**Background**

A firm rents out modular assembly and test stations. Its stations need a compact guided pneumatic cylinder that pushes, lifts, clamps or stops workpieces without letting the tool turn. Units are remounted for almost every hire, often by hurried fitters, and are overhauled in the firm's own workshop.

**Goals**

- Bore 25 mm to ISO 21287, double-acting, stroke 30 mm (0/+1.5 mm).
- 295 N theoretical push at 6 bar.
- Payload 15 kg along the axis at 200 mm/s; 500 mm/s with 2.3 kg. No external stops.
- Free roll of the tool face at most 0.2° each way; roll torque 0.4 N·m.
- Seals replaceable with hand tools.
- Works cost at most $55 at 5,000 a year.

**Constraints**

- Filtered air, ISO 8573-1 class 7:4:4, 1 to 10 bar, with no oil promised; proof pressure 15 bar; -20 to +80 °C.
- Body and tool face within 45 mm square, 65 mm over a connected tube fitting; at most 95 mm long retracted; at most 350 g.
- Existing brackets: mounting faces 69 mm apart; M5 threads on a 26 mm square, four at the rear and at least two in front; M4 screws right through on one diagonal; rear centring sleeve 9 mm in diameter, projecting 2 mm.
- Existing tooling: two M5 screws and two 5 mm dowels, alternating on a 22 mm circle; centring ring 14 mm outside, 11 mm inside, 3 mm high.
- Existing proximity switches: slot 5.5 mm wide at the mouth, 6.5 mm inside, 5.5 mm deep; they respond to 2.8 mT.
- Two M5 ports on one face, one delivered with a connection for 6 mm tube.

The maker is a mid-sized pneumatics company with machining, grinding, presswork, moulding and finishing, and regular suppliers of castings, forgings, profiles, sheet work, seals and standard parts.

The designer's answer:

## What the loads come to

- Push: π/4 × 25² = 491 mm², so 295 N at 6 bar and 491 N at 10 bar. A 10 mm rod leaves 412 mm², or 247 N, for the return.
- A 15 kg load weighs 147 N. With a tenth lost to friction, 265 N out and 222 N back still lift it.
- Proof pressure pushes a cap off with up to 491 × 1.5 = 736 N.
- With 0.1 kg of moving parts, ½ × 2.4 × 0.5² = 0.30 J and ½ × 15.1 × 0.2² = 0.30 J. Both duties give the same impact, which the cylinder must absorb itself.

## Choosing the layout

| Question | Chosen | Rejected, and why |
|---|---|---|
| What stops roll? | Two guide rods on one diagonal of the bolt square, joined to the piston rod by a yoke | A 10 mm square rod with 0.05 mm play rolls 0.025/5 rad = 0.29°. A 10 mm high rail unit beside a 39.5 mm body makes 49.5 mm |
| What holds the caps? | Short hollow screws, M8 × 1 outside and M5 inside | Four full-length tie rods would fill the channels that the guide rods need. Retaining rings provide no mounting threads |
| What stops the piston? | An elastic ring in each cap | Air cushioning adds a sleeve, a seal and a needle at each end, against the cost aim |
| Which tube fitting? | Push-in elbow, 17.2 mm high | A straight fitting about 20 mm high, plus a 25 mm tube bend, passes 65 mm |

The hollow screws also answer the remounting: the M5 screws that mount the body run in hardened steel, not in aluminium.

## Fitting 30 mm of stroke between the brackets

The 69 mm body divides into two 11.8 mm caps and a 45.4 mm barrel. Inside the barrel, two 3.25 mm spigots, two 1 mm cushion gaps and a 6.4 mm piston leave 30.5 mm of travel. The extra 0.5 mm is for length tolerances, whose sum is still to be worked out.

The front cap stacks a 1 mm mouth, 3.2 mm seal groove, 1 mm shoulder and 7 mm bush. These 12.2 mm reach into the spigot, so they cost no body length. The yoke is 8 mm thick and stands 6.4 mm ahead of the cap, which makes 83.4 mm retracted.

## Absorbing 0.30 J

Each cushion has about 160 mm² of 98 Shore A polyurethane, 3.6 mm thick. With an assumed modulus of 60 MPa it gives 60 × 160/3.6 ≈ 2,700 N/mm. At 10 bar, with the payload also pushing, it yields 0.77 mm of the 1 mm available: ½ × 2,700 × 0.77² = 800 N·mm, against 300 + (491 + 147) × 0.77 = 791 N·mm. The peak is 2.1 kN on the cap and 1.6 kN through the rod and yoke.

Two front collar screws share that 2.1 kN. Tightened to 5 N·m, each clamps with about 5/(0.2 × 0.008) = 3.1 kN.

The yoke's central web is 3.7 mm thick. Shear round the 10 mm screw head is 1,600/(π × 10 × 3.7) = 14 MPa. The M6 screw clamps with 5.5/(0.2 × 0.006) = 4.6 kN, so the joint stays closed.

## Holding the tool square

The guides stand 13√2 = 18.4 mm from the axis. Pressed bushes of 6.015 mm on 5.96 mm rods allow 0.0275/18.4 rad = 0.09° each way. A torque of 0.4 N·m puts 11 N on each guide.

Extended, the 43 mm from yoke to mid-bush makes 0.47 N·m of bending. The M4 screw's clamp is 1.5/(0.2 × 0.004) = 1.9 kN, so the load moves only 0.25 mm off centre. The end face stays shut up to at least 0.7 mm.

The guide seats in the yoke have 0.14 mm play, so the bushes align the rods before the screws are tightened.

Side loads are another matter. Extended, the rod bush and the piston's wear band are only 12.7 mm apart, centre to centre. The payload is therefore axial only.

## Walls, air and switch signal

Under the slots the barrel wall is 1.75 mm. At proof pressure its hoop stress is about 1.5 × 12.5/1.75 = 11 MPa. Seven hollow channels take out metal elsewhere.

Air passes from each port through a 2 mm drilling into a pocket beside the cushion. At 500 mm/s it moves at 491/3.14 × 0.5 = 78 m/s, a dynamic pressure of roughly 0.26 bar at 6 bar. That leaves room for throttling.

A bonded ring magnet in the piston works the switches. I estimate 5 to 9 mT in the slots, with side lobes below 1.3 mT, so a 2.8 mT switch should have one window.

The caps have the barrel's slot section, so a switch can slide in from the rear. A plain dovetail in the caps would be only 5.9 mm wide just under the lips, 0.6 mm too narrow for a full-width switch.

## Making 5,000 a year

| Piece | Material | Process |
|---|---|---|
| Barrel | aluminium 6063-T6 | extruded, bored, honed, anodised |
| Front and rear caps | aluminium 6061-T6 | profile slices, milled, anodised |
| Yoke | aluminium 6061-T6 | milled from plate, anodised |
| Piston rod, two guide rods | stainless steel 303 | turned, ground, polished |
| Piston | aluminium 6061-T6 | turned |
| Magnet cover | stainless steel 303 | turned |
| Six collar screws | bolt steel 23MnB4 | cold-headed, thread-rolled, tapped, hardened, zinc-plated |
| Wear band | acetal (POM) | injection-moulded |
| Two cushions | TPU | injection-moulded |
| Label | PET | die-cut |

The barrel's slots and hollows suit extrusion because they run its full length. Its corner channels are extruded undersize and drilled to 7 mm, which puts the threads on the true bolt square.

The yoke could also be sliced from a profile. It is drawn for plate: its slots have 1.1 mm inside corners, which a small cutter can mill.

Bought parts are the PTFE-lined rod bush, two polymer guide bushes, rod and piston seals, three O-rings, magnet, piston nut, yoke screws and elbow. The bushes bring their own lubricant because the air may bring none. No cable is fitted; switch leads run in the slots.

## Assembly and overhaul

1. Press the bushes into the front cap; fit its seal, O-ring and cushion. Fit the rear cap's O-ring and cushion.
2. Stack piston, O-ring, seal, magnet, wear band and cover on the rod. Tighten the nut to 4.5 N·m, holding the rod by its flats.
3. Grease the bore and insert the piston. Fit the front cap with two collar screws and the rear cap with four.
4. Slide each guide rod through its bush onto a 3 mm key standing in a hollow rear screw.
5. Fit the yoke. Tighten the centre screw against the rod's flats, then each guide screw against its key.
6. Leak-test, then fit label and elbow.

Overhaul runs in reverse. The locking compound is medium strength and yields to hand tools. The seals pass threads, flats and the bore's mouth on fitting sleeves. The yoke must come off before the front cap can.

## Check against the brief

| Target | Verdict |
|---|---|
| Bore 25 mm, stroke 30 mm (0/+1.5) | Bore met; stroke 30.5 mm nominal, to be measured on assembled units |
| 295 N push at 6 bar | Met, theoretical |
| 15 kg at 200 mm/s; 2.3 kg at 500 mm/s | Force is sufficient at 6 bar; speed and impact to be tested |
| Roll 0.2°, torque 0.4 N·m | 0.09° calculated; to be tested with pressed bushes |
| 10 bar working, 15 bar proof | To be tested; wall stress is low, but the bought moving seals and elbow are rated for only 10 bar, so their suppliers must approve 15 bar or stronger ones be chosen |
| -20 to +80 °C, air without oil | To be tested, chiefly seals and cushions; class 4 air may have a pressure dew point of +3 °C and ice up below 0 °C, so the firm must be asked for drier air in the cold |
| 45 mm square; 65 mm over fitting | Met: 39.5 mm; 56.7 mm with the elbow, but still to be worked out with the check valve |
| 95 mm retracted; 350 g | Met: 83.4 mm; 279 g with elbow, which leaves 71 g for the check valve and thread inserts |
| Brackets and tooling | Interface sizes met: faces 69 mm apart, 26 mm square, 22 mm circle, centrings 9 and 14 mm; a front bracket and its screw heads must also fit the 6.4 mm gap behind the retracted yoke, which is to be checked: M5 cap heads, 5 mm high, leave the bracket 1.4 mm, so a thicker one needs lower heads or a wider gap |
| Switches | Slots met in barrel and caps, which share one slot section, 5.5 and 6.5 mm wide and 5.5 mm deep; insertion from above and signal to be tested |
| M5 ports and 6 mm tube connection | Met: two on one face, one with the M5 to 6 mm elbow |
| Seals replaceable with hand tools | Hand tools undo every joint in the way; the fitting sleeves aren't drawn yet and must be supplied |
| $55 works cost | Not costed; elastic stops and dual-purpose screws serve it, but the full sum, with valve and inserts, is due before release |

These weak spots remain, and their hazards and doubts stay open:

- Full speed and full payload cannot be combined.
- There is no brake, so a hanging load drops when air is released. Before the model is released, it must get a pilot-operated check valve, fitted at each mounting to the port that then carries the load: the rear one with the tool up, the front one with it down. The valve needs a manual vent, to be opened only with the load propped; its fit within the 65 mm and its cost are still to be worked out. Until then the need to hold a load safely is missed: the model below lacks this valve.
- The yoke's M5 tooling threads and the M5 ports are cut in aluminium, so frequent refitting wears them. Both need steel thread inserts, which the model lacks; their fit is to be worked out.
- The closing 6.4 mm yoke gap can pinch and must be guarded by the machine. The firm has yet to confirm this guard.
- Cushion stiffness rests on an assumed modulus. Below 2 × (300 + 638) × 3.6/160 = 42 MPa, which hot TPU may reach, metal meets at 10 bar. It must be measured from -20 to +80 °C, and a harder grade chosen if needed.
- The guide channels breathe through the hollow rear screws. Where mounting screws fill these, air can escape only along the bushes.

design.py (build123d, millimetres) builds the pieces and their assembly, and ends with product, the parts list, where each made piece names the folder of its shop programs. Its other words: bodies: what moves as one, the first standing still; joins: how the copies of a body hold; joints: a tree, each at 0 in the pose drawn; flexible: thin and springy; stops: copies that meet at the end of a range; order: each copy with the way it comes from, and how far; show: about six seconds of the product at work; yearly: how many are made in a year; spec: the ratings, loads, sizes and flows of such a product; drives: what moves each axis; tools: tool points with their payload; tolerances: datums, sizes and fits that matter, by piece.

FILE: design.py
"""Compact guided air cylinder after ISO 21287: bore 25, stroke 30, double-acting, elastic cushions, magnetic piston.

Each piece is built along its own z axis. The port face of caps and barrel looks toward -y.
"""

import math

from build123d import *


BORE = 25
STROKE = 30  # the least that it gives; ISO 21287 allows up to 1.5 more
TRAVEL = STROKE + 0.5  # from cushion to cushion
BODY_LENGTH = 69
EDGE = 0.3  # chamfer at the mouths of seats
BREAK = 0.15  # chamfer on the outlines; it marks the seams
COUNTERSINK = 0.2  # at the mouths of tapped holes
DRILL_POINT = 140
TAP_DRILL = {4: 3.3, 5: 4.2, 6: 5}
PITCH = {4: 0.7, 5: 0.8, 6: 1, 8: 1}
THREAD_LEAD = 0.7  # chamfer at the start of an outside thread
SEAL_LEAD = math.tan(math.radians(30))  # slope of the lead-ins that seals pass
LEAD_IN = 0.5  # at both ends of the bore
MOULDED_PLAY = 0.2  # on the fits of moulded pieces

# Outline of barrel, caps and yoke
WIDTH = 39.5
HALF = WIDTH / 2
PORT_FLAT = 35  # width of the port face and of the face opposite
SHOULDER_R = 12  # the other two sides curve into them
CORNER_R = 0.5
DIE_R = 0.4
SLOTS = 3
SLOT_MOUTH = 5.5
SLOT_WIDTH = 6.5
SLOT_DEPTH = 5.5
SLOT_LIP = 1.6
# ISO 21287 bolt square; one diagonal carries the guide rods
BOLT_SQUARE = 26
GUIDE_CORNERS = [(s * BOLT_SQUARE / 2, -s * BOLT_SQUARE / 2) for s in (1, -1)]
SCREW_CORNERS = [(s * BOLT_SQUARE / 2, s * BOLT_SQUARE / 2) for s in (1, -1)]
CORNERS = SCREW_CORNERS + GUIDE_CORNERS

# Collar screw, with the M5 mounting thread of ISO 21287 inside
COLLAR_D = 10.4
COLLAR_HEIGHT = 4.7
COLLAR_EDGE = 0.4
COLLAR_ROOT_R = 0.2
SOCKET_AF = 7  # twelve-point socket
SOCKET_DEPTH = 3
MOUNT_THREAD = 5
SCREW_THREAD = 8  # M8 x 1
SCREW_LENGTH = 19
SCREW_BLANK_D = SCREW_THREAD - 0.65 * PITCH[SCREW_THREAD]
# Its fitted shank passes from the cap into the barrel, and clocks the cap as a dowel does, within a third of a degree
SCREW_HOLE_D = 8.2  # H7 in caps and barrel
SHANK_D = SCREW_HOLE_D - 0.1
SHANK_LENGTH = 8.2
SHANK_CONE = 0.7  # leads it in
SCREW_NECK = 9.4  # from the head to the thread

# Caps
CAP_THICK = 11.8
COUNTERBORE_D = 11
COUNTERBORE_DEPTH = 5
PORT_THREAD = 5  # M5 air port
PORT_FROM_END = 6
PORT_OFFSET = 2.6
PORT_THREAD_DEPTH = 6
PORT_DEPTH = 11
AIR_D = 2  # drilling from the port to the chamber
AIR_RADIUS = 9.8
AIR_POCKET = 3  # width of the curved pocket that takes the air under the cushion and past its bead
AIR_POCKET_RADIUS = 9.4
AIR_POCKET_ARC = 30
AIR_POCKET_SUNK = 1  # below the cushion's seat
AIR_AT = (PORT_OFFSET, -math.sqrt(AIR_RADIUS**2 - PORT_OFFSET**2))
AIR_ANGLE = math.degrees(math.atan2(AIR_AT[1], AIR_AT[0]))
SPIGOT_D = BORE - 0.06
SPIGOT_LENGTH = 3.25  # bears in the bore on both sides of its O-ring
SPIGOT_LAND = 0.45  # the part that bears behind the O-ring, past the bore's lead-in
CAP_HEIGHT = CAP_THICK + SPIGOT_LENGTH
CAP_RING_ID = 23  # O-ring on the spigot
CORD = 1  # of all O-rings
RING_GROOVE_DEPTH = 0.8 * CORD
RING_GROOVE_WIDTH = 1.4 * CORD
RING_GROOVE_D = BORE - 2 * RING_GROOVE_DEPTH
RING_GROOVE_AT = CAP_THICK + LEAD_IN + SPIGOT_LAND
CENTRING_D = 9
CENTRING_DEPTH = 2.1
NUT_POCKET_D = 12.5
NUT_POCKET_FLOOR = 5  # from the rear face

# Cushions and their seats. Each ring gives 2700 N/mm (160 mm2 at 60 MPa). The rated impact of 0.3 J, with the thrust behind it,
# takes up 0.6 at 6 bar, and 0.77 (21 %) at 10 bar with the payload pushing as well; it takes 0.7 J before metal meets.
SEAT_D = 20
CUSHION_D = SEAT_D - 1  # leaves it room to bulge
CUSHION_BORE = 12.5
CUSHION_THICK = 3.6
CUSHION_PROUD = 1  # keeps the piston this far off the spigots
CUSHION_BEAD_D = 20.7  # snaps into the seat's undercut
CUSHION_BEAD = 1.2
CUSHION_GROOVES = 4  # let air across the face
CUSHION_GROOVE = (1.2, 0.6)  # width and depth
SEAT_UNDERCUT_D = CUSHION_BEAD_D + MOULDED_PLAY
SEAT_UNDERCUT = CUSHION_BEAD + MOULDED_PLAY
SEAT_FLOOR = CAP_HEIGHT + CUSHION_PROUD - CUSHION_THICK

# Rod seal and bearings in the front cap
ROD_D = 10
GUIDE_D = 6
SHAFT_PLAY = 0.04  # comes off each rod
MOUTH_D = 12
MOUTH_LENGTH = 1
ROD_SEAL_D = 14  # groove for a 10 x 14 seal and wiper
ROD_SEAL_GROOVE = 3.2
ROD_PASSAGE_D = 10.5
ROD_BUSH_D = 12
ROD_BUSH_LENGTH = 7
ROD_BUSH_AT = MOUTH_LENGTH + ROD_SEAL_GROOVE + 1
GUIDE_MOUTH_D = 8
GUIDE_MOUTH_LENGTH = 0.8  # this lip and the barrel's end face shut the guide bush in
GUIDE_BUSH_D = 10
GUIDE_BUSH_LENGTH = 10
BUSH_PRESS = 0.05  # interference of all three bushes; the seats' anodising adds 0.01
# The bushes are drawn as delivered. Pressed in, their bores close to 10.01 and 6.015, which leaves each rod 0.05 of play
ROD_BUSH_BORE = ROD_D + 0.06
GUIDE_BUSH_BORE = GUIDE_D + 0.08
BUSH_EDGE = 0.25

# Barrel
BARREL_LENGTH = BODY_LENGTH - 2 * CAP_THICK
CHANNEL_D = SCREW_THREAD - PITCH[SCREW_THREAD]  # corner channels, extruded smaller and drilled to the thread's core
CHANNEL_THREAD_DEPTH = 14
SHANK_SEAT_DEPTH = 3.2  # past the run-out of the screw's thread
BORE_WALL = 1.8  # walls round the hollow channels
SKIN = 1.3
HOLLOW_R = 0.8

# Piston
PISTON_LENGTH = BARREL_LENGTH - TRAVEL - 2 * (SPIGOT_LENGTH + CUSHION_PROUD)
PISTON_D = 24.4
PISTON_LAND = 0.9
PISTON_EDGE = 0.2
PISTON_SEAL_D = 18  # groove for a 25 x 18 seal
PISTON_SEAL_GROOVE = 2.4
BAND_AT = 2 * PISTON_LAND + PISTON_SEAL_GROOVE
BAND_D = BORE - MOULDED_PLAY
BAND_BORE = 22
BAND_SEAT_D = BAND_BORE - 0.04
BAND_WIDTH = 2
BAND_RIB = 1  # width of the rib that keeps the band in its groove
BAND_RIB_HEIGHT = 0.5
BAND_GROOVE = BAND_RIB + MOULDED_PLAY
BAND_GROOVE_D = BAND_SEAT_D - 2 * BAND_RIB_HEIGHT
BAND_GAP = 1.2
BAND_GATE_FLAT = 0.2  # keeps the gate's scar off the bore
# A bonded magnet: 5 to 9 mT in the slots and side lobes of 1.3 at most, so a 2.8 mT switch has one window, 9 long
MAGNET_D = 18
MAGNET_BORE = 12
MAGNET_THICK = 2
MAGNET_PLAY = 0.2  # so that the nut never clamps the brittle magnet
COVER_D = SEAT_D - 0.6  # enters the rear cushion's seat
COVER_THICK = 2.5
COVER_HUB = MAGNET_THICK + MAGNET_PLAY
COVER_HUB_D = MAGNET_BORE - MAGNET_PLAY
COVER_LENGTH = COVER_HUB + COVER_THICK
POCKET_FLOOR = PISTON_LENGTH - MAGNET_THICK
RING_RECESS_AT = POCKET_FLOOR - RING_GROOVE_WIDTH  # under the cover's hub, so that the rod's whole shoulder bears
REAR_SEAT_FLOOR = SEAT_FLOOR - MAGNET_PLAY - COVER_THICK

# Yoke
YOKE_THICK = 8
YOKE_GAP = 6.4  # a pinch point as it closes, which the machine must guard
YOKE_SLOT_R = 1.1  # inside corners of its slots
YOKE_RECESS_D = 14  # centres the tooling by a ring that passes round the screw's head
YOKE_RECESS_FREE = 0.3  # over the screw's head; the web under the head carries the end impacts
YOKE_SCREW_HEAD = 3
YOKE_RECESS_DEPTH = YOKE_RECESS_FREE + YOKE_SCREW_HEAD
TOOL_CIRCLE = 22
TOOL_THREAD = 5
TOOL_DOWEL_D = 5
ACCESS_D = 7.5  # passes the head of an M4 screw that mounts the cylinder right through
YOKE_SCREW = 6  # extra-low head M6 into the piston rod
YOKE_SCREW_LENGTH = 12
YOKE_SCREW_HOLE_D = 6.6
GUIDE_SCREW = 4  # M4 with the head of ISO 4762 into each guide rod
GUIDE_SCREW_SLOT = 1.2  # across its head, as deep as wide
GUIDE_SCREW_LENGTH = 10
GUIDE_SCREW_HOLE_D = 4.3
GUIDE_RECESS_D = ACCESS_D
GUIDE_RECESS_DEPTH = 4.2
ROD_SEAT_DEPTH = 1
ROD_SEAT_D = ROD_D + 0.1
GUIDE_SEAT_D = GUIDE_D + 0.1  # floats, so that the bushes align the rods
TOOL_THREADS, TOOL_DOWELS = (
    [(x * TOOL_CIRCLE / 2 / math.hypot(x, y), y * TOOL_CIRCLE / 2 / math.hypot(x, y)) for x, y in corners]
    for corners in (GUIDE_CORNERS, SCREW_CORNERS)
)

# Rods
PISTON_AT = BODY_LENGTH - CAP_HEIGHT - CUSHION_PROUD - PISTON_LENGTH  # retracted, from the front face
RODS_AT = -YOKE_GAP - ROD_SEAT_DEPTH
ROD_LENGTH = PISTON_AT - RODS_AT  # to the piston's shoulder
ROD_THREAD_DEPTH = 11
ROD_DRILL_DEPTH = 13
ROD_FLATS_AF = 9
ROD_FLATS_LENGTH = 6  # leaves 5 for the spanner behind the yoke
ROD_LEAD = 0.5  # lead-in at the ends that pass seal and bushes
STUD_THREAD = 6
STUD_SEAT = 7.5  # plain length that centres piston and cover
STUD_SEAT_D = STUD_THREAD - 0.03
STUD_LENGTH = 16
GUIDE_LENGTH = 51  # fills its bush when extended, and stops short of the rear collar screw
GUIDE_THREAD_DEPTH = 8.5
GUIDE_DRILL_DEPTH = 10
GUIDE_KEY = 3  # hexagon socket in the free end; an ISO 2936 key reaches it through the hollow rear collar screw
GUIDE_SOCKET_AF = GUIDE_KEY + 0.05
GUIDE_KEY_DEPTH = 3
GUIDE_KEY_PILOT_D = 3.1
GUIDE_KEY_PILOT_DEPTH = 4  # with room for the broach's chips

# Label
LABEL_SIZE = (20, 16)
LABEL_THICK = 0.1
LABEL_R = 0.5
LABEL_FROM_SEAM = 0.6
LABEL_DROP = 2

# Push-in elbow, M5 to 6 mm tube
TUBE_D = 6
ELBOW_SWING = 29
ELBOW_HEX_TURN = 6
ELBOW_HEX_AF = 8
ELBOW_ROUND_D = 7.8
ELBOW_WASHER = 0.8
ELBOW_HEX = (1.8, 6.4)  # from, to
ELBOW_THREAD_LENGTH = 3.5
ELBOW_BORE = 2.4
ELBOW_STEM_D = 5
ELBOW_COLLAR = 1.2
ELBOW_NECK_D = 6.6
ELBOW_HEIGHT = 12
ELBOW_RIB = 1.6
ELBOW_SOCKET_D = 10.4
ELBOW_SOCKET = (5.5, 11.7, 13.2)  # along the branch: shoulder, start of the taper, end
ELBOW_SLEEVE_D = 9.6
ELBOW_SLEEVE = 0.5
ELBOW_SLEEVE_SEAT = (8.6, 4)  # diameter and depth
RELEASE_STEM_D = 7.2
RELEASE_BARB = (7.9, 0.8)  # diameter and length
RELEASE_SIZE = (11.8, 10.2)
RELEASE_THICK = 1.1
RELEASE_END = 16
RELEASE_RECESS_ANGLE = 120

UP = (Align.CENTER, Align.CENTER, Align.MIN)
DOWN = (Align.CENTER, Align.CENTER, Align.MAX)


def point_depth(d):
    """Length of a drill's point."""
    return d / 2 / math.tan(math.radians(DRILL_POINT / 2))


def half_section(points):
    """A closed half section of (radius, z) points, to revolve about z."""
    with BuildSketch(Plane.XZ) as section:
        Polygon(*points, align=None)
    return section.sketch


def tapped_hole(thread, thread_depth, drill_depth):
    """A blind tapped hole along +z, with its countersink and drill point."""
    core = TAP_DRILL[thread]
    with BuildPart() as hole:
        revolve(half_section([
            (0, 0), (thread / 2 + COUNTERSINK, 0), (thread / 2, COUNTERSINK), (thread / 2, thread_depth), (core / 2, thread_depth),
            (core / 2, drill_depth), (0, drill_depth + point_depth(core)),
        ]), Axis.Z)
    return hole.part


def rims(part, z, *diameters):
    """The round edges of those diameters at height z."""
    level = part.edges().filter_by(GeomType.CIRCLE).filter_by_position(Axis.Z, z - 0.001, z + 0.001)
    return [edge for edge in level if any(abs(2 * edge.radius - d) < 0.001 for d in diameters)]


def outer_edges(part, z):
    """The outline of the flat face at height z."""
    level = part.faces().filter_by(Plane.XY).filter_by_position(Axis.Z, z - 0.001, z + 0.001)
    return level.sort_by(SortBy.AREA)[-1].outer_wire().edges()


def body_outline():
    """The outline that barrel, caps and yoke share, without its slots."""
    drop = (WIDTH - PORT_FLAT) / 2
    side = HALF - math.sqrt(SHOULDER_R**2 - (SHOULDER_R - drop) ** 2)
    with BuildSketch() as outline:
        with BuildLine():
            for sy in (1, -1):
                Line((-PORT_FLAT / 2, sy * HALF), (PORT_FLAT / 2, sy * HALF))
                Line((sy * HALF, -side), (sy * HALF, side))
                for sx in (1, -1):
                    RadiusArc((sx * PORT_FLAT / 2, sy * HALF), (sx * HALF, sy * side), sx * sy * SHOULDER_R)
        make_face()
        fillet([v for v in outline.vertices() if abs(v.Y) > HALF - 0.001], CORNER_R)
    return outline.sketch


def body_section(root_r=DIE_R):
    """Barrel, caps and yoke have the same lipped T-slots, so a switch can slide in from the rear."""
    mouth, width = SLOT_MOUTH / 2, SLOT_WIDTH / 2
    flank = [(1, mouth), (-SLOT_LIP, mouth), (mouth - width - SLOT_LIP, width), (-SLOT_DEPTH, width)]
    with BuildSketch() as section:
        add(body_outline())
        with PolarLocations(HALF, SLOTS, angular_range=90 * SLOTS):
            Polygon(*flank, *[(u, -v) for u, v in reversed(flank)], align=None, mode=Mode.SUBTRACT)
        for beside, r in ((mouth, DIE_R), (width, root_r)):
            fillet([v for v in section.vertices() if abs(min(abs(v.X), abs(v.Y)) - beside) < 0.0001], r)
    return section.sketch


def barrel_hollows():
    with BuildSketch() as hollows:
        for turn in (0, 90):
            Rectangle(WIDTH - 2 * SKIN, BOLT_SQUARE - SCREW_THREAD - 2 * SKIN, rotation=turn)
        Circle(BORE / 2 + BORE_WALL, mode=Mode.SUBTRACT)
        with PolarLocations(HALF, SLOTS, angular_range=90 * SLOTS):
            Rectangle(2 * (SLOT_DEPTH + BORE_WALL), SLOT_WIDTH + 2 * SKIN, mode=Mode.SUBTRACT)
        fillet(hollows.vertices(), HOLLOW_R)
    return hollows.sketch


def make_barrel():
    """Front end at z = 0."""
    with BuildPart() as barrel:
        extrude(body_section(), BARREL_LENGTH)
        chamfer(outer_edges(barrel, 0) + outer_edges(barrel, BARREL_LENGTH), BREAK)
        extrude(barrel_hollows(), BARREL_LENGTH, dir=(0, 0, 1), mode=Mode.SUBTRACT)
        mouth = BORE / 2 + LEAD_IN * SEAL_LEAD
        revolve(half_section([
            (0, 0), (mouth, 0), (BORE / 2, LEAD_IN), (BORE / 2, BARREL_LENGTH - LEAD_IN), (mouth, BARREL_LENGTH), (0, BARREL_LENGTH),
        ]), Axis.Z, mode=Mode.SUBTRACT)
        with Locations(*CORNERS):
            Cylinder(CHANNEL_D / 2, BARREL_LENGTH, align=UP, mode=Mode.SUBTRACT)
        # Threads of the collar screws, and the seats of their shanks
        for corners, z, inward in ((SCREW_CORNERS, 0, UP), (CORNERS, BARREL_LENGTH, DOWN)):
            with Locations(*[(x, y, z) for x, y in corners]):
                Cylinder(SCREW_THREAD / 2, CHANNEL_THREAD_DEPTH, align=inward, mode=Mode.SUBTRACT)
                Cylinder(SCREW_HOLE_D / 2, SHANK_SEAT_DEPTH, align=inward, mode=Mode.SUBTRACT)
        chamfer(rims(barrel, 0, SCREW_HOLE_D, CHANNEL_D) + rims(barrel, BARREL_LENGTH, SCREW_HOLE_D), EDGE)
    return barrel.part


def cap_body(screws, seat_floor):
    """What both caps share: spigot, cushion seat, port and screw holes. Outer face at z = 0."""
    with BuildPart() as cap:
        extrude(body_section(), CAP_THICK)
        chamfer(outer_edges(cap, 0) + outer_edges(cap, CAP_THICK), BREAK)
        # Spigot with its O-ring groove, and the undercut seat of the cushion
        groove_end = RING_GROOVE_AT + RING_GROOVE_WIDTH
        revolve(half_section([
            (0, CAP_THICK), (SPIGOT_D / 2, CAP_THICK), (SPIGOT_D / 2, RING_GROOVE_AT), (RING_GROOVE_D / 2, RING_GROOVE_AT),
            (RING_GROOVE_D / 2, groove_end), (SPIGOT_D / 2, groove_end), (SPIGOT_D / 2, CAP_HEIGHT), (0, CAP_HEIGHT),
        ]), Axis.Z)
        with Locations((0, 0, seat_floor)):
            Cylinder(SEAT_D / 2, CAP_HEIGHT, align=UP, mode=Mode.SUBTRACT)
            Cylinder(SEAT_UNDERCUT_D / 2, SEAT_UNDERCUT, align=UP, mode=Mode.SUBTRACT)
        chamfer(rims(cap, CAP_HEIGHT, SPIGOT_D, SEAT_D), EDGE)
        # Collar screws
        with Locations(*screws):
            Cylinder(SCREW_HOLE_D / 2, CAP_THICK, align=UP, mode=Mode.SUBTRACT)
            Cylinder(COUNTERBORE_D / 2, COUNTERBORE_DEPTH, align=UP, mode=Mode.SUBTRACT)
        chamfer(rims(cap, 0, COUNTERBORE_D), EDGE)
        chamfer(rims(cap, COUNTERBORE_DEPTH, SCREW_HOLE_D), COLLAR_ROOT_R)
        # Port
        with Locations(Plane((PORT_OFFSET, -HALF, PORT_FROM_END), z_dir=(0, 1, 0))):
            add(tapped_hole(PORT_THREAD, PORT_THREAD_DEPTH, PORT_DEPTH), mode=Mode.SUBTRACT)
        # Air way from the port to a pocket beside the cushion
        with Locations((*AIR_AT, PORT_FROM_END)):
            Cylinder(AIR_D / 2, CAP_HEIGHT, align=UP, mode=Mode.SUBTRACT)
        with BuildSketch(Plane.XY.offset(seat_floor - AIR_POCKET_SUNK)):
            with BuildLine(mode=Mode.PRIVATE):
                centre_line = CenterArc((0, 0), AIR_POCKET_RADIUS, AIR_ANGLE - AIR_POCKET_ARC / 2, AIR_POCKET_ARC)
            SlotArc(centre_line, AIR_POCKET)
        extrude(amount=CAP_HEIGHT, dir=(0, 0, 1), mode=Mode.SUBTRACT)
    return cap.part


def make_front_cap():
    with BuildPart() as cap:
        add(cap_body(SCREW_CORNERS, SEAT_FLOOR))
        # Mouth, rod seal groove, and the seat of the rod bush with its shoulder
        groove_end = MOUTH_LENGTH + ROD_SEAL_GROOVE
        revolve(half_section([
            (0, 0), (MOUTH_D / 2, 0), (MOUTH_D / 2, MOUTH_LENGTH), (ROD_SEAL_D / 2, MOUTH_LENGTH), (ROD_SEAL_D / 2, groove_end),
            (ROD_PASSAGE_D / 2, groove_end), (ROD_PASSAGE_D / 2, ROD_BUSH_AT), (ROD_BUSH_D / 2, ROD_BUSH_AT),
            (ROD_BUSH_D / 2, SEAT_FLOOR), (0, SEAT_FLOOR),
        ]), Axis.Z, mode=Mode.SUBTRACT)
        # Mouths of the guide rods; the seats of their bushes lie behind them
        with Locations(*GUIDE_CORNERS):
            Cylinder(GUIDE_MOUTH_D / 2, CAP_THICK, align=UP, mode=Mode.SUBTRACT)
            with Locations((0, 0, GUIDE_MOUTH_LENGTH)):
                Cylinder(GUIDE_BUSH_D / 2, CAP_THICK, align=UP, mode=Mode.SUBTRACT)
        chamfer(rims(cap, 0, MOUTH_D, GUIDE_MOUTH_D) + rims(cap, SEAT_FLOOR, ROD_BUSH_D) + rims(cap, CAP_THICK, GUIDE_BUSH_D), EDGE)
    return cap.part


def make_rear_cap():
    # A collar screw in each of the four corners
    with BuildPart() as cap:
        add(cap_body(CORNERS, REAR_SEAT_FLOOR))
        Cylinder(CENTRING_D / 2, CENTRING_DEPTH, align=UP, mode=Mode.SUBTRACT)
        chamfer(rims(cap, 0, CENTRING_D), EDGE)
        # Room for the piston nut
        with Locations((0, 0, NUT_POCKET_FLOOR)):
            Cylinder(NUT_POCKET_D / 2, REAR_SEAT_FLOOR - NUT_POCKET_FLOOR, align=UP, mode=Mode.SUBTRACT)
    return cap.part


def make_yoke():
    """Tool face at z = 0."""
    with BuildPart() as yoke:
        extrude(body_section(root_r=YOKE_SLOT_R), YOKE_THICK)
        chamfer(outer_edges(yoke, 0) + outer_edges(yoke, YOKE_THICK), BREAK)
        for places, d in (([(0, 0)], YOKE_SCREW_HOLE_D), (GUIDE_CORNERS, GUIDE_SCREW_HOLE_D), (SCREW_CORNERS, ACCESS_D),
                          (TOOL_THREADS, TOOL_THREAD), (TOOL_DOWELS, TOOL_DOWEL_D)):
            with Locations(*places):
                Cylinder(d / 2, YOKE_THICK, align=UP, mode=Mode.SUBTRACT)
        Cylinder(YOKE_RECESS_D / 2, YOKE_RECESS_DEPTH, align=UP, mode=Mode.SUBTRACT)
        with Locations(*GUIDE_CORNERS):
            Cylinder(GUIDE_RECESS_D / 2, GUIDE_RECESS_DEPTH, align=UP, mode=Mode.SUBTRACT)
        # Seats of the three rods
        with BuildSketch(Plane.XY.offset(YOKE_THICK)):
            Circle(ROD_SEAT_D / 2)
            with Locations(*GUIDE_CORNERS):
                Circle(GUIDE_SEAT_D / 2)
        extrude(amount=-ROD_SEAT_DEPTH, mode=Mode.SUBTRACT)
        chamfer(rims(yoke, 0, YOKE_RECESS_D) + rims(yoke, YOKE_THICK, ROD_SEAT_D, GUIDE_SEAT_D), EDGE)
        for z in (0, YOKE_THICK):
            chamfer(rims(yoke, z, GUIDE_RECESS_D, ACCESS_D, TOOL_DOWEL_D, TOOL_THREAD), BREAK)
    return yoke.part


def make_piston_rod():
    """Yoke end at z = 0."""
    r, tip = (ROD_D - SHAFT_PLAY) / 2, ROD_LENGTH + STUD_LENGTH
    with BuildPart() as rod:
        revolve(half_section([
            (0, 0), (r - ROD_LEAD * SEAL_LEAD, 0), (r, ROD_LEAD), (r, ROD_LENGTH - PISTON_EDGE),
            (r - PISTON_EDGE, ROD_LENGTH), (STUD_SEAT_D / 2, ROD_LENGTH), (STUD_SEAT_D / 2, ROD_LENGTH + STUD_SEAT),
            (STUD_THREAD / 2, ROD_LENGTH + STUD_SEAT), (STUD_THREAD / 2, tip - THREAD_LEAD), (STUD_THREAD / 2 - THREAD_LEAD, tip), (0, tip),
        ]), Axis.Z)
        add(tapped_hole(YOKE_SCREW, ROD_THREAD_DEPTH, ROD_DRILL_DEPTH), mode=Mode.SUBTRACT)
        with PolarLocations(ROD_FLATS_AF / 2, 2):
            Box(ROD_D, ROD_D, ROD_FLATS_LENGTH, align=(Align.MIN, Align.CENTER, Align.MIN), mode=Mode.SUBTRACT)
    return rod.part


def make_guide_rod():
    """Yoke end at z = 0."""
    d = GUIDE_D - SHAFT_PLAY
    with BuildPart() as rod:
        Cylinder(d / 2, GUIDE_LENGTH, align=UP)
        chamfer(rims(rod, 0, d), BREAK)
        chamfer(rims(rod, GUIDE_LENGTH, d), ROD_LEAD)
        add(tapped_hole(GUIDE_SCREW, GUIDE_THREAD_DEPTH, GUIDE_DRILL_DEPTH), mode=Mode.SUBTRACT)
        # The socket that holds the rod while its screw is turned
        pilot, floor = GUIDE_KEY_PILOT_D / 2, GUIDE_LENGTH - GUIDE_KEY_PILOT_DEPTH
        revolve(half_section([
            (0, floor - point_depth(GUIDE_KEY_PILOT_D)), (pilot, floor), (pilot, GUIDE_LENGTH - EDGE), (pilot + EDGE, GUIDE_LENGTH), (0, GUIDE_LENGTH),
        ]), Axis.Z, mode=Mode.SUBTRACT)
        with BuildSketch(Plane.XY.offset(GUIDE_LENGTH)):
            RegularPolygon(GUIDE_SOCKET_AF / 2, 6, major_radius=False)
        extrude(amount=-GUIDE_KEY_DEPTH, mode=Mode.SUBTRACT)
    return rod.part


def make_piston():
    # Rod side at z = 0: seal groove, groove and seat of the wear band, O-ring recess and magnet pocket
    r, groove_end = PISTON_D / 2, PISTON_LAND + PISTON_SEAL_GROOVE
    ring_r, pocket_r = STUD_THREAD / 2 + RING_GROOVE_DEPTH, (MAGNET_D + MAGNET_PLAY) / 2
    with BuildPart() as piston:
        revolve(half_section([
            (STUD_THREAD / 2, 0), (r, 0), (r, PISTON_LAND), (PISTON_SEAL_D / 2, PISTON_LAND), (PISTON_SEAL_D / 2, groove_end), (r, groove_end),
            (r, BAND_AT), (BAND_GROOVE_D / 2, BAND_AT), (BAND_GROOVE_D / 2, BAND_AT + BAND_GROOVE), (BAND_SEAT_D / 2, BAND_AT + BAND_GROOVE),
            (BAND_SEAT_D / 2, PISTON_LENGTH), (pocket_r, PISTON_LENGTH), (pocket_r, POCKET_FLOOR),
            (ring_r, POCKET_FLOOR), (ring_r, RING_RECESS_AT), (STUD_THREAD / 2, RING_RECESS_AT),
        ]), Axis.Z)
        chamfer(rims(piston, 0, PISTON_D) + rims(piston, PISTON_LENGTH, BAND_SEAT_D, 2 * pocket_r), PISTON_EDGE)
        chamfer(rims(piston, POCKET_FLOOR, 2 * ring_r), PISTON_EDGE)
        chamfer(rims(piston, 0, STUD_THREAD), EDGE)
    return piston.part


def make_magnet_cover():
    # The hub carries the nut's clamp past the magnet, and the disc lands on the rear cushion
    with BuildPart() as cover:
        Cylinder(COVER_HUB_D / 2, COVER_HUB, align=UP)
        with Locations((0, 0, COVER_HUB)):
            Cylinder(COVER_D / 2, COVER_THICK, align=UP)
        Hole(STUD_THREAD / 2)
        chamfer(rims(cover, 0, COVER_HUB_D, STUD_THREAD) + rims(cover, COVER_LENGTH, COVER_D, STUD_THREAD), PISTON_EDGE)
    return cover.part


def socket_section():
    with BuildSketch() as socket:
        for turn in (0, 30):
            RegularPolygon(SOCKET_AF / 2, 6, major_radius=False, rotation=turn)
    return socket.sketch


def make_collar_screw():
    """Bearing face at z = 0. It is tapped right through; unless a mounting screw fills it, a guide channel breathes through it."""
    shank, neck, r = SHANK_D / 2, SCREW_BLANK_D / 2, SCREW_THREAD / 2
    with BuildPart() as screw:
        revolve(half_section([
            (0, COLLAR_HEIGHT), (COLLAR_D / 2, COLLAR_HEIGHT), (COLLAR_D / 2, 0), (shank, 0), (shank, -SHANK_LENGTH),
            (neck, -SHANK_LENGTH - SHANK_CONE), (neck, -SCREW_NECK), (r, -SCREW_NECK),
            (r, THREAD_LEAD - SCREW_LENGTH), (r - THREAD_LEAD, -SCREW_LENGTH), (0, -SCREW_LENGTH),
        ]), Axis.Z)
        fillet(rims(screw, COLLAR_HEIGHT, COLLAR_D), COLLAR_EDGE)
        fillet(rims(screw, 0, COLLAR_D, SHANK_D), COLLAR_ROOT_R)
        with BuildSketch(Plane.XY.offset(COLLAR_HEIGHT)):
            add(socket_section())
        extrude(amount=-SOCKET_DEPTH, mode=Mode.SUBTRACT)
        Hole(MOUNT_THREAD / 2)
    return screw.part


def make_wear_band():
    # A split ring that keeps the piston off the bore; its rib snaps into the piston's groove
    with BuildPart() as band:
        with BuildSketch():
            Circle(BAND_D / 2)
            Circle(BAND_BORE / 2 - BAND_RIB_HEIGHT, mode=Mode.SUBTRACT)
            Rectangle(BAND_D, BAND_GAP, align=(Align.MIN, Align.CENTER), mode=Mode.SUBTRACT)
            with Locations((BAND_GATE_FLAT - BAND_D / 2, 0)):
                Rectangle(BAND_D, BAND_D, align=(Align.MAX, Align.CENTER), mode=Mode.SUBTRACT)
        extrude(amount=BAND_WIDTH)
        Cylinder(BAND_BORE / 2, BAND_WIDTH - BAND_RIB, align=UP, mode=Mode.SUBTRACT)
    return band.part


def make_cushion():
    # Seated face at z = 0; the piston lands on the grooved face
    width, depth = CUSHION_GROOVE
    with BuildPart() as cushion:
        Cylinder(CUSHION_D / 2, CUSHION_THICK, align=UP)
        Cylinder(CUSHION_BEAD_D / 2, CUSHION_BEAD, align=UP)
        Hole(CUSHION_BORE / 2)
        chamfer(rims(cushion, 0, CUSHION_BEAD_D), 0.5)
        with BuildSketch(Plane.XY.offset(CUSHION_THICK)):
            with PolarLocations(CUSHION_D / 2, CUSHION_GROOVES, 45):
                Rectangle(CUSHION_D / 2, width)
        extrude(amount=-depth, mode=Mode.SUBTRACT)
    return cushion.part


def make_label():
    with BuildPart() as label:
        with BuildSketch():
            RectangleRounded(*LABEL_SIZE, LABEL_R)
        extrude(amount=LABEL_THICK)
    return label.part


# Bought parts. Lip seals and O-rings are drawn free, the elbow's washer as it is squeezed.


def make_bush(bore, seat, length):
    d = seat + BUSH_PRESS
    with BuildPart() as bush:
        Cylinder(d / 2, length, align=UP)
        Hole(bore / 2)
        chamfer(rims(bush, 0, d, bore) + rims(bush, length, d, bore), BUSH_EDGE)
    return bush.part


def make_rod_seal():
    # Heel at z = 0, wiper lip toward -z, pressure lips toward +z
    a, b = ROD_D / 2, ROD_SEAL_D / 2
    with BuildPart() as seal:
        revolve(half_section([
            (a + 0.9, 0), (b, 0), (b, 1.2), (b + 0.2, 2.5), (b - 0.3, 2.9), (b - 0.6, 2.9), (b - 0.85, 1.6), (a + 0.85, 1.6),
            (a + 0.5, 2.9), (a + 0.2, 2.9), (a - 0.25, 2.4), (a + 0.1, 1.2), (a + 0.1, 0.2), (a - 0.15, -0.7), (a + 0.4, -0.8),
        ]), Axis.Z)
    return seal.part


def make_piston_seal():
    # A double-acting Z section with two ridges and a grease groove; middle plane at z = 0
    a, b, w = PISTON_SEAL_D / 2 - 0.1, BORE / 2 + 0.35, 1.1
    with BuildPart() as seal:
        revolve(half_section([
            (a, -0.6), (a + 0.4, -w), (a + 1.1, -w), (a + 1.35, 0.2), (a + 1.6, -w), (b - 0.6, -w), (b, -0.7), (b, -0.3), (b - 0.3, 0),
            (b, 0.3), (b, 0.7), (b - 0.6, w), (a + 2.6, w), (a + 2.35, -0.2), (a + 2.1, w), (a + 0.4, w), (a, 0.6),
        ]), Axis.Z)
    return seal.part


def make_o_ring(bore):
    with BuildPart() as ring:
        Torus((bore + CORD) / 2, CORD / 2)
    return ring.part


def make_magnet():
    with BuildPart() as magnet:
        Cylinder(MAGNET_D / 2, MAGNET_THICK, align=UP)
        Hole(MAGNET_BORE / 2)
        chamfer(magnet.edges().filter_by(GeomType.CIRCLE), PISTON_EDGE)
    return magnet.part


def make_cap_screw(d, length, head_d, head_height, key, key_depth, slot=None):
    with BuildPart() as screw:
        Cylinder(head_d / 2, head_height, align=UP)
        Cylinder(d / 2, length, align=DOWN)
        chamfer(rims(screw, head_height, head_d) + rims(screw, -length, d), d / 10)
        with BuildSketch(Plane.XY.offset(head_height)):
            RegularPolygon(key / 2, 6, major_radius=False)
        extrude(amount=-key_depth, mode=Mode.SUBTRACT)
        if slot:
            with Locations((0, 0, head_height)):
                Box(2 * head_d, slot, slot, align=DOWN, mode=Mode.SUBTRACT)
    return screw.part


def make_piston_nut(across_flats=10, height=5.2):
    with BuildPart() as nut:
        with BuildSketch():
            RegularPolygon(across_flats / 2, 6, major_radius=False)
        extrude(amount=height)
        r = across_flats / 2
        revolve(half_section([(0, 0), (r - 0.1, 0), (r + 1, 0.6), (r + 1, height - 0.6), (r - 0.1, height), (0, height)]), Axis.Z, mode=Mode.INTERSECT)
        Hole(STUD_THREAD / 2)
    return nut.part


def make_elbow_stud():
    """The port face is z = 0 for all parts of the elbow, and its branch points along +x."""
    start, end = ELBOW_HEX
    r, corner = ELBOW_ROUND_D / 2, ELBOW_HEX_AF / 2 + 1
    with BuildPart() as stud:
        with BuildSketch(Plane.XY.offset(-ELBOW_THREAD_LENGTH)):
            RegularPolygon(ELBOW_HEX_AF / 2, 6, major_radius=False)
        extrude(amount=ELBOW_THREAD_LENGTH + end)
        revolve(half_section([
            (ELBOW_BORE / 2, -ELBOW_THREAD_LENGTH), (PORT_THREAD / 2 - 0.5, -ELBOW_THREAD_LENGTH), (PORT_THREAD / 2, 0.5 - ELBOW_THREAD_LENGTH),
            (PORT_THREAD / 2, ELBOW_WASHER), (r, ELBOW_WASHER), (r, start), (corner, start + 0.9), (corner, end - 0.7), (r, end),
            (ELBOW_STEM_D / 2, end), (ELBOW_STEM_D / 2, start), (ELBOW_BORE / 2, start),
        ]), Axis.Z, mode=Mode.INTERSECT)
    return stud.part


def make_elbow_washer():
    with BuildPart() as washer:
        Cylinder(ELBOW_ROUND_D / 2, ELBOW_WASHER, align=UP)
        Hole(PORT_THREAD / 2)
    return washer.part


BRANCH = Plane((0, 0, ELBOW_HEIGHT), x_dir=(0, 1, 0), z_dir=(1, 0, 0))


def make_elbow_body():
    start, end = ELBOW_HEX
    shoulder, taper, mouth = ELBOW_SOCKET
    seat_d, seat_depth = ELBOW_SLEEVE_SEAT
    neck, socket = ELBOW_NECK_D / 2, ELBOW_SOCKET_D / 2
    with BuildPart() as branch:
        revolve(half_section([
            (0, 0), (neck - 0.05, 0), (neck - 0.05, shoulder - 0.4), (socket, shoulder), (socket, taper), (ELBOW_SLEEVE_D / 2, mouth), (0, mouth),
        ]), Axis.Z)
        fillet(rims(branch, shoulder, ELBOW_SOCKET_D), 0.6)
    with BuildPart() as body:
        with BuildSketch(Plane.XZ):
            with BuildLine():
                Polyline((neck, ELBOW_HEIGHT), (neck, end + ELBOW_COLLAR + 0.3), (ELBOW_ROUND_D / 2, end + ELBOW_COLLAR), (ELBOW_ROUND_D / 2, end),
                         (ELBOW_STEM_D / 2, end), (ELBOW_STEM_D / 2, start), (0, start), (0, ELBOW_HEIGHT + neck))
                RadiusArc((0, ELBOW_HEIGHT + neck), (neck, ELBOW_HEIGHT), neck)
            make_face()
        revolve(axis=Axis.Z)
        with Locations(BRANCH):
            add(branch.part)
        # A rib runs over the back of the bend and fills its inside
        with BuildSketch(Plane.XZ) as rib:
            with Locations((-neck - 0.4, end + 0.6)):
                Rectangle(neck + shoulder + 1.4, ELBOW_HEIGHT + neck - end - 0.2, align=(Align.MIN, Align.MIN))
            fillet(rib.vertices().group_by(Axis.X)[0].sort_by(Axis.Y)[-1], neck + 0.4)
        extrude(amount=ELBOW_RIB / 2, both=True)
        # Air way, tube socket and the sleeve's seat
        Cylinder(ELBOW_BORE / 2, ELBOW_HEIGHT + ELBOW_BORE / 2, align=UP, mode=Mode.SUBTRACT)
        with Locations(BRANCH.offset(mouth)):
            for d, depth in ((ELBOW_BORE - 0.2, mouth), (TUBE_D + 0.1, mouth - shoulder - 0.5), (seat_d, seat_depth)):
                Cylinder(d / 2, depth, align=DOWN, mode=Mode.SUBTRACT)
    return body.part


def make_elbow_sleeve():
    seat_d, seat_depth = ELBOW_SLEEVE_SEAT
    with BuildPart(BRANCH.offset(ELBOW_SOCKET[-1])) as sleeve:
        Cylinder(ELBOW_SLEEVE_D / 2, ELBOW_SLEEVE, align=UP)
        Cylinder(seat_d / 2, seat_depth, align=DOWN)
        Hole(RELEASE_STEM_D / 2)
        with Locations((0, 0, ELBOW_SOCKET[1] - ELBOW_SOCKET[2])):
            Cylinder(RELEASE_BARB[0] / 2, seat_depth, align=DOWN, mode=Mode.SUBTRACT)
    return sleeve.part


def make_release_ring():
    with BuildPart() as ring:
        with BuildSketch(BRANCH.offset(RELEASE_END)):
            Ellipse(RELEASE_SIZE[0] / 2, RELEASE_SIZE[1] / 2)
        extrude(amount=-RELEASE_THICK)
        chamfer(ring.edges().filter_by(GeomType.ELLIPSE), 0.25)
        with Locations(BRANCH.offset(ELBOW_SOCKET[1])):
            Cylinder(RELEASE_STEM_D / 2, RELEASE_END - ELBOW_SOCKET[1], align=UP)
            Cylinder(RELEASE_BARB[0] / 2, RELEASE_BARB[1], align=DOWN)
            Hole((TUBE_D + 0.1) / 2)
        # A small recess at the rim
        with Locations(BRANCH.offset(RELEASE_END - RELEASE_THICK)):
            with PolarLocations(RELEASE_SIZE[1] / 2, 1, RELEASE_RECESS_ANGLE):
                Box(1.2, 1.4, 0.8, mode=Mode.SUBTRACT)
    return ring.part


def rearward(x, at=(0, 0)):
    """Places a piece at x on the bore's axis, or beside it, with its z axis toward the rear."""
    return Pos(x, 0, HALF) * Rot(0, 90, 0) * Pos(*at)


def forward(x, at=(0, 0)):
    """The same, with its z axis toward the yoke."""
    return rearward(x, at) * Rot(0, 180, 0)

YOKE_AT = -YOKE_GAP - YOKE_THICK
RING_AT = RING_GROOVE_AT + RING_GROOVE_WIDTH / 2
FRONT_PORT = (PORT_FROM_END, -HALF, HALF - PORT_OFFSET)
REAR_PORT = (BODY_LENGTH - PORT_FROM_END, -HALF, HALF + PORT_OFFSET)
ELBOW_PLACE = Pos(*FRONT_PORT) * Rot(90, 0, 0) * Rot(0, 0, -90 - ELBOW_SWING)
LABEL_PLACE = Pos(BODY_LENGTH - CAP_THICK - LABEL_FROM_SEAM - LABEL_SIZE[0] / 2, -HALF, HALF - LABEL_DROP) * Rot(90, 0, 0)

if __name__ == "__main__":
    collar_screw, guide_rod, cushion = make_collar_screw(), make_guide_rod(), make_cushion()
    guide_bush = make_bush(GUIDE_BUSH_BORE, GUIDE_BUSH_D, GUIDE_BUSH_LENGTH)
    cap_ring = make_o_ring(CAP_RING_ID)
    guide_screw = make_cap_screw(GUIDE_SCREW, GUIDE_SCREW_LENGTH, head_d=7, head_height=4, key=3, key_depth=2.2, slot=GUIDE_SCREW_SLOT)
    yoke_screw = make_cap_screw(YOKE_SCREW, YOKE_SCREW_LENGTH, head_d=10, head_height=YOKE_SCREW_HEAD, key=4, key_depth=2)
    assembly = Compound(children=[
        rearward(CAP_THICK) * make_barrel(),  # Barrel-1
        rearward(0) * make_front_cap(),  # Front cap-1
        forward(BODY_LENGTH) * make_rear_cap(),  # Rear cap-1
        *[forward(COUNTERBORE_DEPTH, at) * collar_screw for at in SCREW_CORNERS],  # Collar screw
        *[rearward(BODY_LENGTH - COUNTERBORE_DEPTH, at) * collar_screw for at in CORNERS],  # Collar screw
        rearward(RING_AT) * cap_ring,  # Cap O-ring-1
        forward(BODY_LENGTH - RING_AT) * cap_ring,  # Cap O-ring-2
        rearward(SEAT_FLOOR) * cushion,  # Cushion-1
        forward(BODY_LENGTH - REAR_SEAT_FLOOR) * cushion,  # Cushion-2
        rearward(MOUTH_LENGTH) * make_rod_seal(),  # Rod seal-1
        rearward(ROD_BUSH_AT) * make_bush(ROD_BUSH_BORE, ROD_BUSH_D, ROD_BUSH_LENGTH),  # Rod bush-1
        *[rearward(GUIDE_MOUTH_LENGTH, at) * guide_bush for at in GUIDE_CORNERS],  # Guide bush
        rearward(RODS_AT) * make_piston_rod(),  # Piston rod-1
        rearward(PISTON_AT) * make_piston(),  # Piston-1
        rearward(PISTON_AT + RING_RECESS_AT + RING_GROOVE_WIDTH / 2) * make_o_ring(STUD_THREAD),  # Piston O-ring-1
        rearward(PISTON_AT + PISTON_LAND + PISTON_SEAL_GROOVE / 2) * make_piston_seal(),  # Piston seal-1
        forward(PISTON_AT + BAND_AT + MOULDED_PLAY / 2 + BAND_WIDTH) * make_wear_band(),  # Wear band-1
        rearward(PISTON_AT + POCKET_FLOOR) * make_magnet(),  # Magnet-1
        rearward(PISTON_AT + POCKET_FLOOR) * make_magnet_cover(),  # Magnet cover-1
        rearward(PISTON_AT + POCKET_FLOOR + COVER_LENGTH) * make_piston_nut(),  # Piston nut-1
        rearward(YOKE_AT) * make_yoke(),  # Yoke-1
        *[rearward(RODS_AT, at) * guide_rod for at in GUIDE_CORNERS],  # Guide rod
        *[forward(YOKE_AT + GUIDE_RECESS_DEPTH, at) * guide_screw for at in GUIDE_CORNERS],  # Guide screw
        forward(YOKE_AT + YOKE_RECESS_DEPTH) * yoke_screw,  # Yoke screw-1
        LABEL_PLACE * make_label(),  # Label-1
        ELBOW_PLACE * Rot(0, 0, ELBOW_HEX_TURN) * make_elbow_stud(),  # Elbow stud-1
        ELBOW_PLACE * make_elbow_washer(),  # Elbow washer-1
        ELBOW_PLACE * make_elbow_body(),  # Elbow body-1
        ELBOW_PLACE * make_elbow_sleeve(),  # Elbow sleeve-1
        ELBOW_PLACE * make_release_ring(),  # Elbow release ring-1
    ])


def thread(male, d, start, end, at=(0, 0)):
    return {"male": male, "d": d, "pitch": PITCH[d], "from": [*at, start], "to": [*at, end]}


def copies(name, first, last):
    return [f"{name}-{n}" for n in range(first, last + 1)]


def put(names, way, travel):
    return {"put": names, "from": way, "travel": travel}


FRONT, REAR, PORT_SIDE = [-1, 0, 0], [1, 0, 0], [0, -1, 0]
ANODISED = "anodised aluminium"
ELBOW = "push-in elbow QSML-M5-6, M5 to 6 mm tube, 10 bar"
ELBOW_PARTS = ["Elbow stud-1", "Elbow washer-1", "Elbow body-1", "Elbow sleeve-1", "Elbow release ring-1"]
WORKING_BAR, MOST_BAR, PROOF_BAR = 6, 10, 15
THRUST, MOST_THRUST = (round(math.pi / 4 * BORE**2 * bar / 10) for bar in (WORKING_BAR, MOST_BAR))

product = {
    "name": "Compact guided pneumatic cylinder, bore 25, stroke 30",
    "yearly": 5000,
    "pieces": {
        "Barrel": {"folder": "barrel", "material": "aluminium 6063-T6", "finish": ANODISED, "threads": [
            *[thread(False, SCREW_THREAD, SHANK_SEAT_DEPTH, CHANNEL_THREAD_DEPTH, at) for at in SCREW_CORNERS],
            *[thread(False, SCREW_THREAD, BARREL_LENGTH - SHANK_SEAT_DEPTH, BARREL_LENGTH - CHANNEL_THREAD_DEPTH, at) for at in CORNERS]]},
        "Front cap": {"folder": "front_cap", "material": "aluminium 6061-T6", "finish": ANODISED},
        "Rear cap": {"folder": "rear_cap", "material": "aluminium 6061-T6", "finish": ANODISED},
        "Yoke": {"folder": "yoke", "material": "aluminium 6061-T6", "finish": ANODISED},
        "Piston rod": {"folder": "piston_rod", "material": "stainless steel 303", "finish": "polished stainless steel"},  # cold-drawn bar, yield 350 MPa or more
        "Guide rod": {"folder": "guide_rod", "material": "stainless steel 303", "finish": "polished stainless steel"},
        "Piston": {"folder": "piston", "material": "aluminium 6061-T6", "finish": "aluminium"},
        "Magnet cover": {"folder": "magnet_cover", "material": "stainless steel 303", "finish": "stainless steel"},
        "Collar screw": {"folder": "collar_screw", "material": "bolt steel 23MnB4", "finish": "zinc steel",
                         "threads": [thread(True, SCREW_THREAD, -SCREW_NECK, -SCREW_LENGTH)]},
        "Wear band": {"folder": "wear_band", "material": "acetal (POM)", "finish": "white plastic", "flexible": True},  # a split ring that springs open
        "Cushion": {"folder": "cushion", "material": "TPU", "finish": "#d9b44a plastic"},  # 98 Shore A
        "Label": {"folder": "label", "material": "PET", "finish": "#dcdcde plastic"},  # its print and adhesive are left off
        # Rolled from bronze strip with a PTFE lining; drawn as a plain ring
        "Rod bush": {"bought": "wrapped plain bearing bush 10x12x7, PTFE on bronze", "material": "phosphor bronze", "finish": "bronze", "grams": 1.8},
        "Guide bush": {"bought": "polymer plain bearing bush 6x10x10", "material": "PA6-GF30", "finish": "black plastic", "grams": 0.7},
        "Rod seal": {"bought": "pneumatic rod seal with wiper 10x14x3.2, polyurethane, 10 bar", "material": "TPU", "finish": "dark grey rubber", "grams": 0.3},
        "Piston seal": {"bought": "double-acting pneumatic piston seal 25x18x2.2, polyurethane, 10 bar", "material": "TPU", "finish": "dark grey rubber", "grams": 0.6},
        "Cap O-ring": {"bought": f"ORING {CAP_RING_ID}x{CORD}", "material": "rubber NBR"},
        "Piston O-ring": {"bought": f"ORING {STUD_THREAD}x{CORD}", "material": "rubber NBR"},
        "Magnet": {"bought": f"plastic-bonded NdFeB ring magnet {MAGNET_D}x{MAGNET_BORE}x{MAGNET_THICK}, axial, Br 0.7 T, 120 C", "finish": "black paint", "grams": 1.7},
        "Piston nut": {"bought": f"ISO4032 M{STUD_THREAD}"},
        "Guide screw": {"bought": f"cap screw M{GUIDE_SCREW}x{GUIDE_SCREW_LENGTH} with hexagon socket and slot", "material": "steel", "finish": "zinc steel", "grams": 1.9,
                        "threads": [thread(True, GUIDE_SCREW, 0, -GUIDE_SCREW_LENGTH)]},
        "Yoke screw": {"bought": f"extra-low head cap screw M{YOKE_SCREW}x{YOKE_SCREW_LENGTH}, head 10x3, class 8.8", "material": "steel", "finish": "zinc steel", "grams": 3.9,
                       "threads": [thread(True, YOKE_SCREW, 0, -YOKE_SCREW_LENGTH)]},
        # One bought unit. Its body swivels on the stud and it holds a gripper and two seals; drawn fixed and without them
        "Elbow stud": {"bought": ELBOW, "material": "brass", "finish": "nickel", "grams": 2.1,
                       "threads": [thread(True, PORT_THREAD, 0, -ELBOW_THREAD_LENGTH)]},
        "Elbow washer": {"bought": ELBOW, "material": "rubber NBR", "finish": "black rubber", "grams": 0.1},
        "Elbow body": {"bought": ELBOW, "material": "PBT", "finish": "#2c2d2c plastic", "grams": 1.1},
        "Elbow sleeve": {"bought": ELBOW, "material": "brass", "finish": "nickel", "grams": 0.5},
        "Elbow release ring": {"bought": ELBOW, "material": "acetal (POM)", "finish": "#3f82cf plastic", "grams": 0.2},
    },
    "bodies": {
        "housing": ["Barrel-1", "Front cap-1", "Rear cap-1"],
        "slide": ["Piston rod-1", "Piston-1", "Piston O-ring-1", "Piston seal-1", "Wear band-1", "Magnet-1", "Magnet cover-1", "Piston nut-1",
                  "Yoke-1", "Yoke screw-1", *copies("Guide rod", 1, 2), *copies("Guide screw", 1, 2)],
    },
    "joins": [
        ["Rod bush-1", "Front cap-1", "press"],
        *[[bush, "Front cap-1", "press"] for bush in copies("Guide bush", 1, 2)],
        ["Cushion-1", "Front cap-1", "snap"],
        ["Cushion-2", "Rear cap-1", "snap"],
        ["Wear band-1", "Piston-1", "snap"],
        ["Magnet-1", "Piston-1", "glue"],
        ["Label-1", "Barrel-1", "glue"],  # self-adhesive
        # These threads carry the load; their glue is a medium-strength locking compound that hand tools undo
        ["Piston nut-1", "Piston rod-1", "glue"],
        ["Yoke screw-1", "Piston rod-1", "glue"],
        *[[screw, rod, "glue"] for screw, rod in zip(copies("Guide screw", 1, 2), copies("Guide rod", 1, 2))],
        *[[screw, "Barrel-1", "glue"] for screw in copies("Collar screw", 1, 6)],
        ["Elbow sleeve-1", "Elbow body-1", "press"],
        ["Elbow release ring-1", "Elbow sleeve-1", "snap"],
    ],
    "joints": [{"name": "stroke", "type": "slide", "on": "housing", "moves": "slide", "at": [0, 0, HALF], "axis": FRONT, "range": [0, TRAVEL]}],
    "stops": [
        {"joint": "stroke", "at": 0, "between": ["Magnet cover-1", "Cushion-2"]},
        {"joint": "stroke", "at": TRAVEL, "between": ["Piston-1", "Cushion-1"]},
    ],
    # Supply: air at 1 to 10 bar from the machine's 5/2 valve; the rear port extends, the elbow retracts.
    # Nothing electric is fitted: the magnet works switches that the user clamps in the slots.
    # The forces are those going out at 6 and 10 bar; coming back they are 247 and 412 N
    "drives": [{"joint": "stroke", "by": ["Barrel-1", "Piston-1"], "rated": THRUST, "peak": MOST_THRUST, "speed": 500, "brake": False}],
    # The payload is half the thrust at 6 bar, along the axis only
    "tools": [{"on": "Yoke-1", "at": [YOKE_AT, 0, HALF], "payload_kg": 15}],
    # Bore, rods and seals are greased, and seals pass threads, flats and the bore's mouth on fitting sleeves; neither is drawn
    "order": [
        {"group": "front end", "steps": [
            {"put": ["Front cap-1"]},
            put(["Rod bush-1"], REAR, 15),
            put(copies("Guide bush", 1, 2), REAR, 20),
            put(["Rod seal-1"], FRONT, 10),
            put(["Cap O-ring-1"], REAR, 10),
            put(["Cushion-1"], REAR, 10),
        ]},
        {"group": "rear end", "steps": [
            {"put": ["Rear cap-1"]},
            put(["Cap O-ring-2"], FRONT, 10),
            put(["Cushion-2"], FRONT, 10),
        ]},
        {"group": "piston unit", "steps": [
            {"put": ["Piston rod-1"]},
            put(["Piston-1"], REAR, 20),
            put(["Piston O-ring-1"], REAR, 20),
            put(["Piston seal-1"], REAR, 20),
            put(["Magnet-1"], REAR, 20),
            put(["Wear band-1"], REAR, 20),
            put(["Magnet cover-1"], REAR, 20),
            put(["Piston nut-1"], REAR, 15),  # 4.5 N m, with the rod held by its flats
        ]},
        {"put": ["Barrel-1"]},
        put(["@piston unit"], REAR, 70),
        put(["@front end"], FRONT, 30),
        put(copies("Collar screw", 1, 2), FRONT, 30),  # 5 N m
        put(["@rear end"], REAR, 15),
        put(copies("Collar screw", 3, 6), REAR, 30),  # 5 N m, crosswise
        put(copies("Guide rod", 1, 2), FRONT, 60),  # each through its bush, onto a key that stands in the rear collar screw
        put(["Yoke-1"], FRONT, 10),
        put(["Yoke screw-1"], FRONT, 20),  # 5.5 N m, with the rod held by its flats
        put(copies("Guide screw", 1, 2), FRONT, 20),  # 1.5 N m, with each rod aligned by its bush and held by its key
        put(["Label-1"], PORT_SIDE, 10),
        put(ELBOW_PARTS, PORT_SIDE, 15),
    ],
    "show": [
        {"move": {"stroke": TRAVEL}, "seconds": 1.5},
        {"move": {"stroke": TRAVEL}, "seconds": 0.7},
        {"move": {"stroke": 0}, "seconds": 1.5},
        {"move": {"stroke": TRAVEL}, "seconds": 0.7},
        {"move": {"stroke": TRAVEL}, "seconds": 0.7},
        {"move": {"stroke": 0}, "seconds": 0.9},
    ],
    # The piston seal runs in the bore: it is honed, and has this size and finish once anodised
    "tolerances": {"Barrel": {"features": [{"at": [0, 0, BARREL_LENGTH / 2], "d": BORE, "size": "H8", "ra": 0.4}]}},
    "spec": {
        "grams": 279,  # 275 for the cylinder and about 4 for the elbow
        "size": [BODY_LENGTH - YOKE_AT, None, WIDTH],
        "mates": [["Rear cap-1", f"M{PORT_THREAD}"], ["Yoke-1", f"M{TOOL_THREAD}"], ["Collar screw-3", f"M{MOUNT_THREAD}"]],
        "work": [{"drive": "stroke", "by": "fluid", "out": "stroke", "travel": STROKE, "newtons": round(0.9 * THRUST), "rated": THRUST}],
        "loads": [{"in": "Barrel-1", "bar": PROOF_BAR}, {"joint": "stroke", "newtons": MOST_THRUST}],
        "flows": [
            {"of": "air", "bar": MOST_BAR, "in": list(Vector(REAR_PORT) + (0, 1, 0)), "out": [PISTON_AT, 0, HALF + ROD_D], "open": {"stroke": STROKE}, "bore": AIR_D},
            {"of": "air", "bar": MOST_BAR, "in": list((ELBOW_PLACE * Pos(RELEASE_END - 1, 0, ELBOW_HEIGHT)).position),
             "out": [BODY_LENGTH / 2, 0, HALF + ROD_D], "open": {"stroke": 0}, "bore": AIR_D},
        ],
    },
}
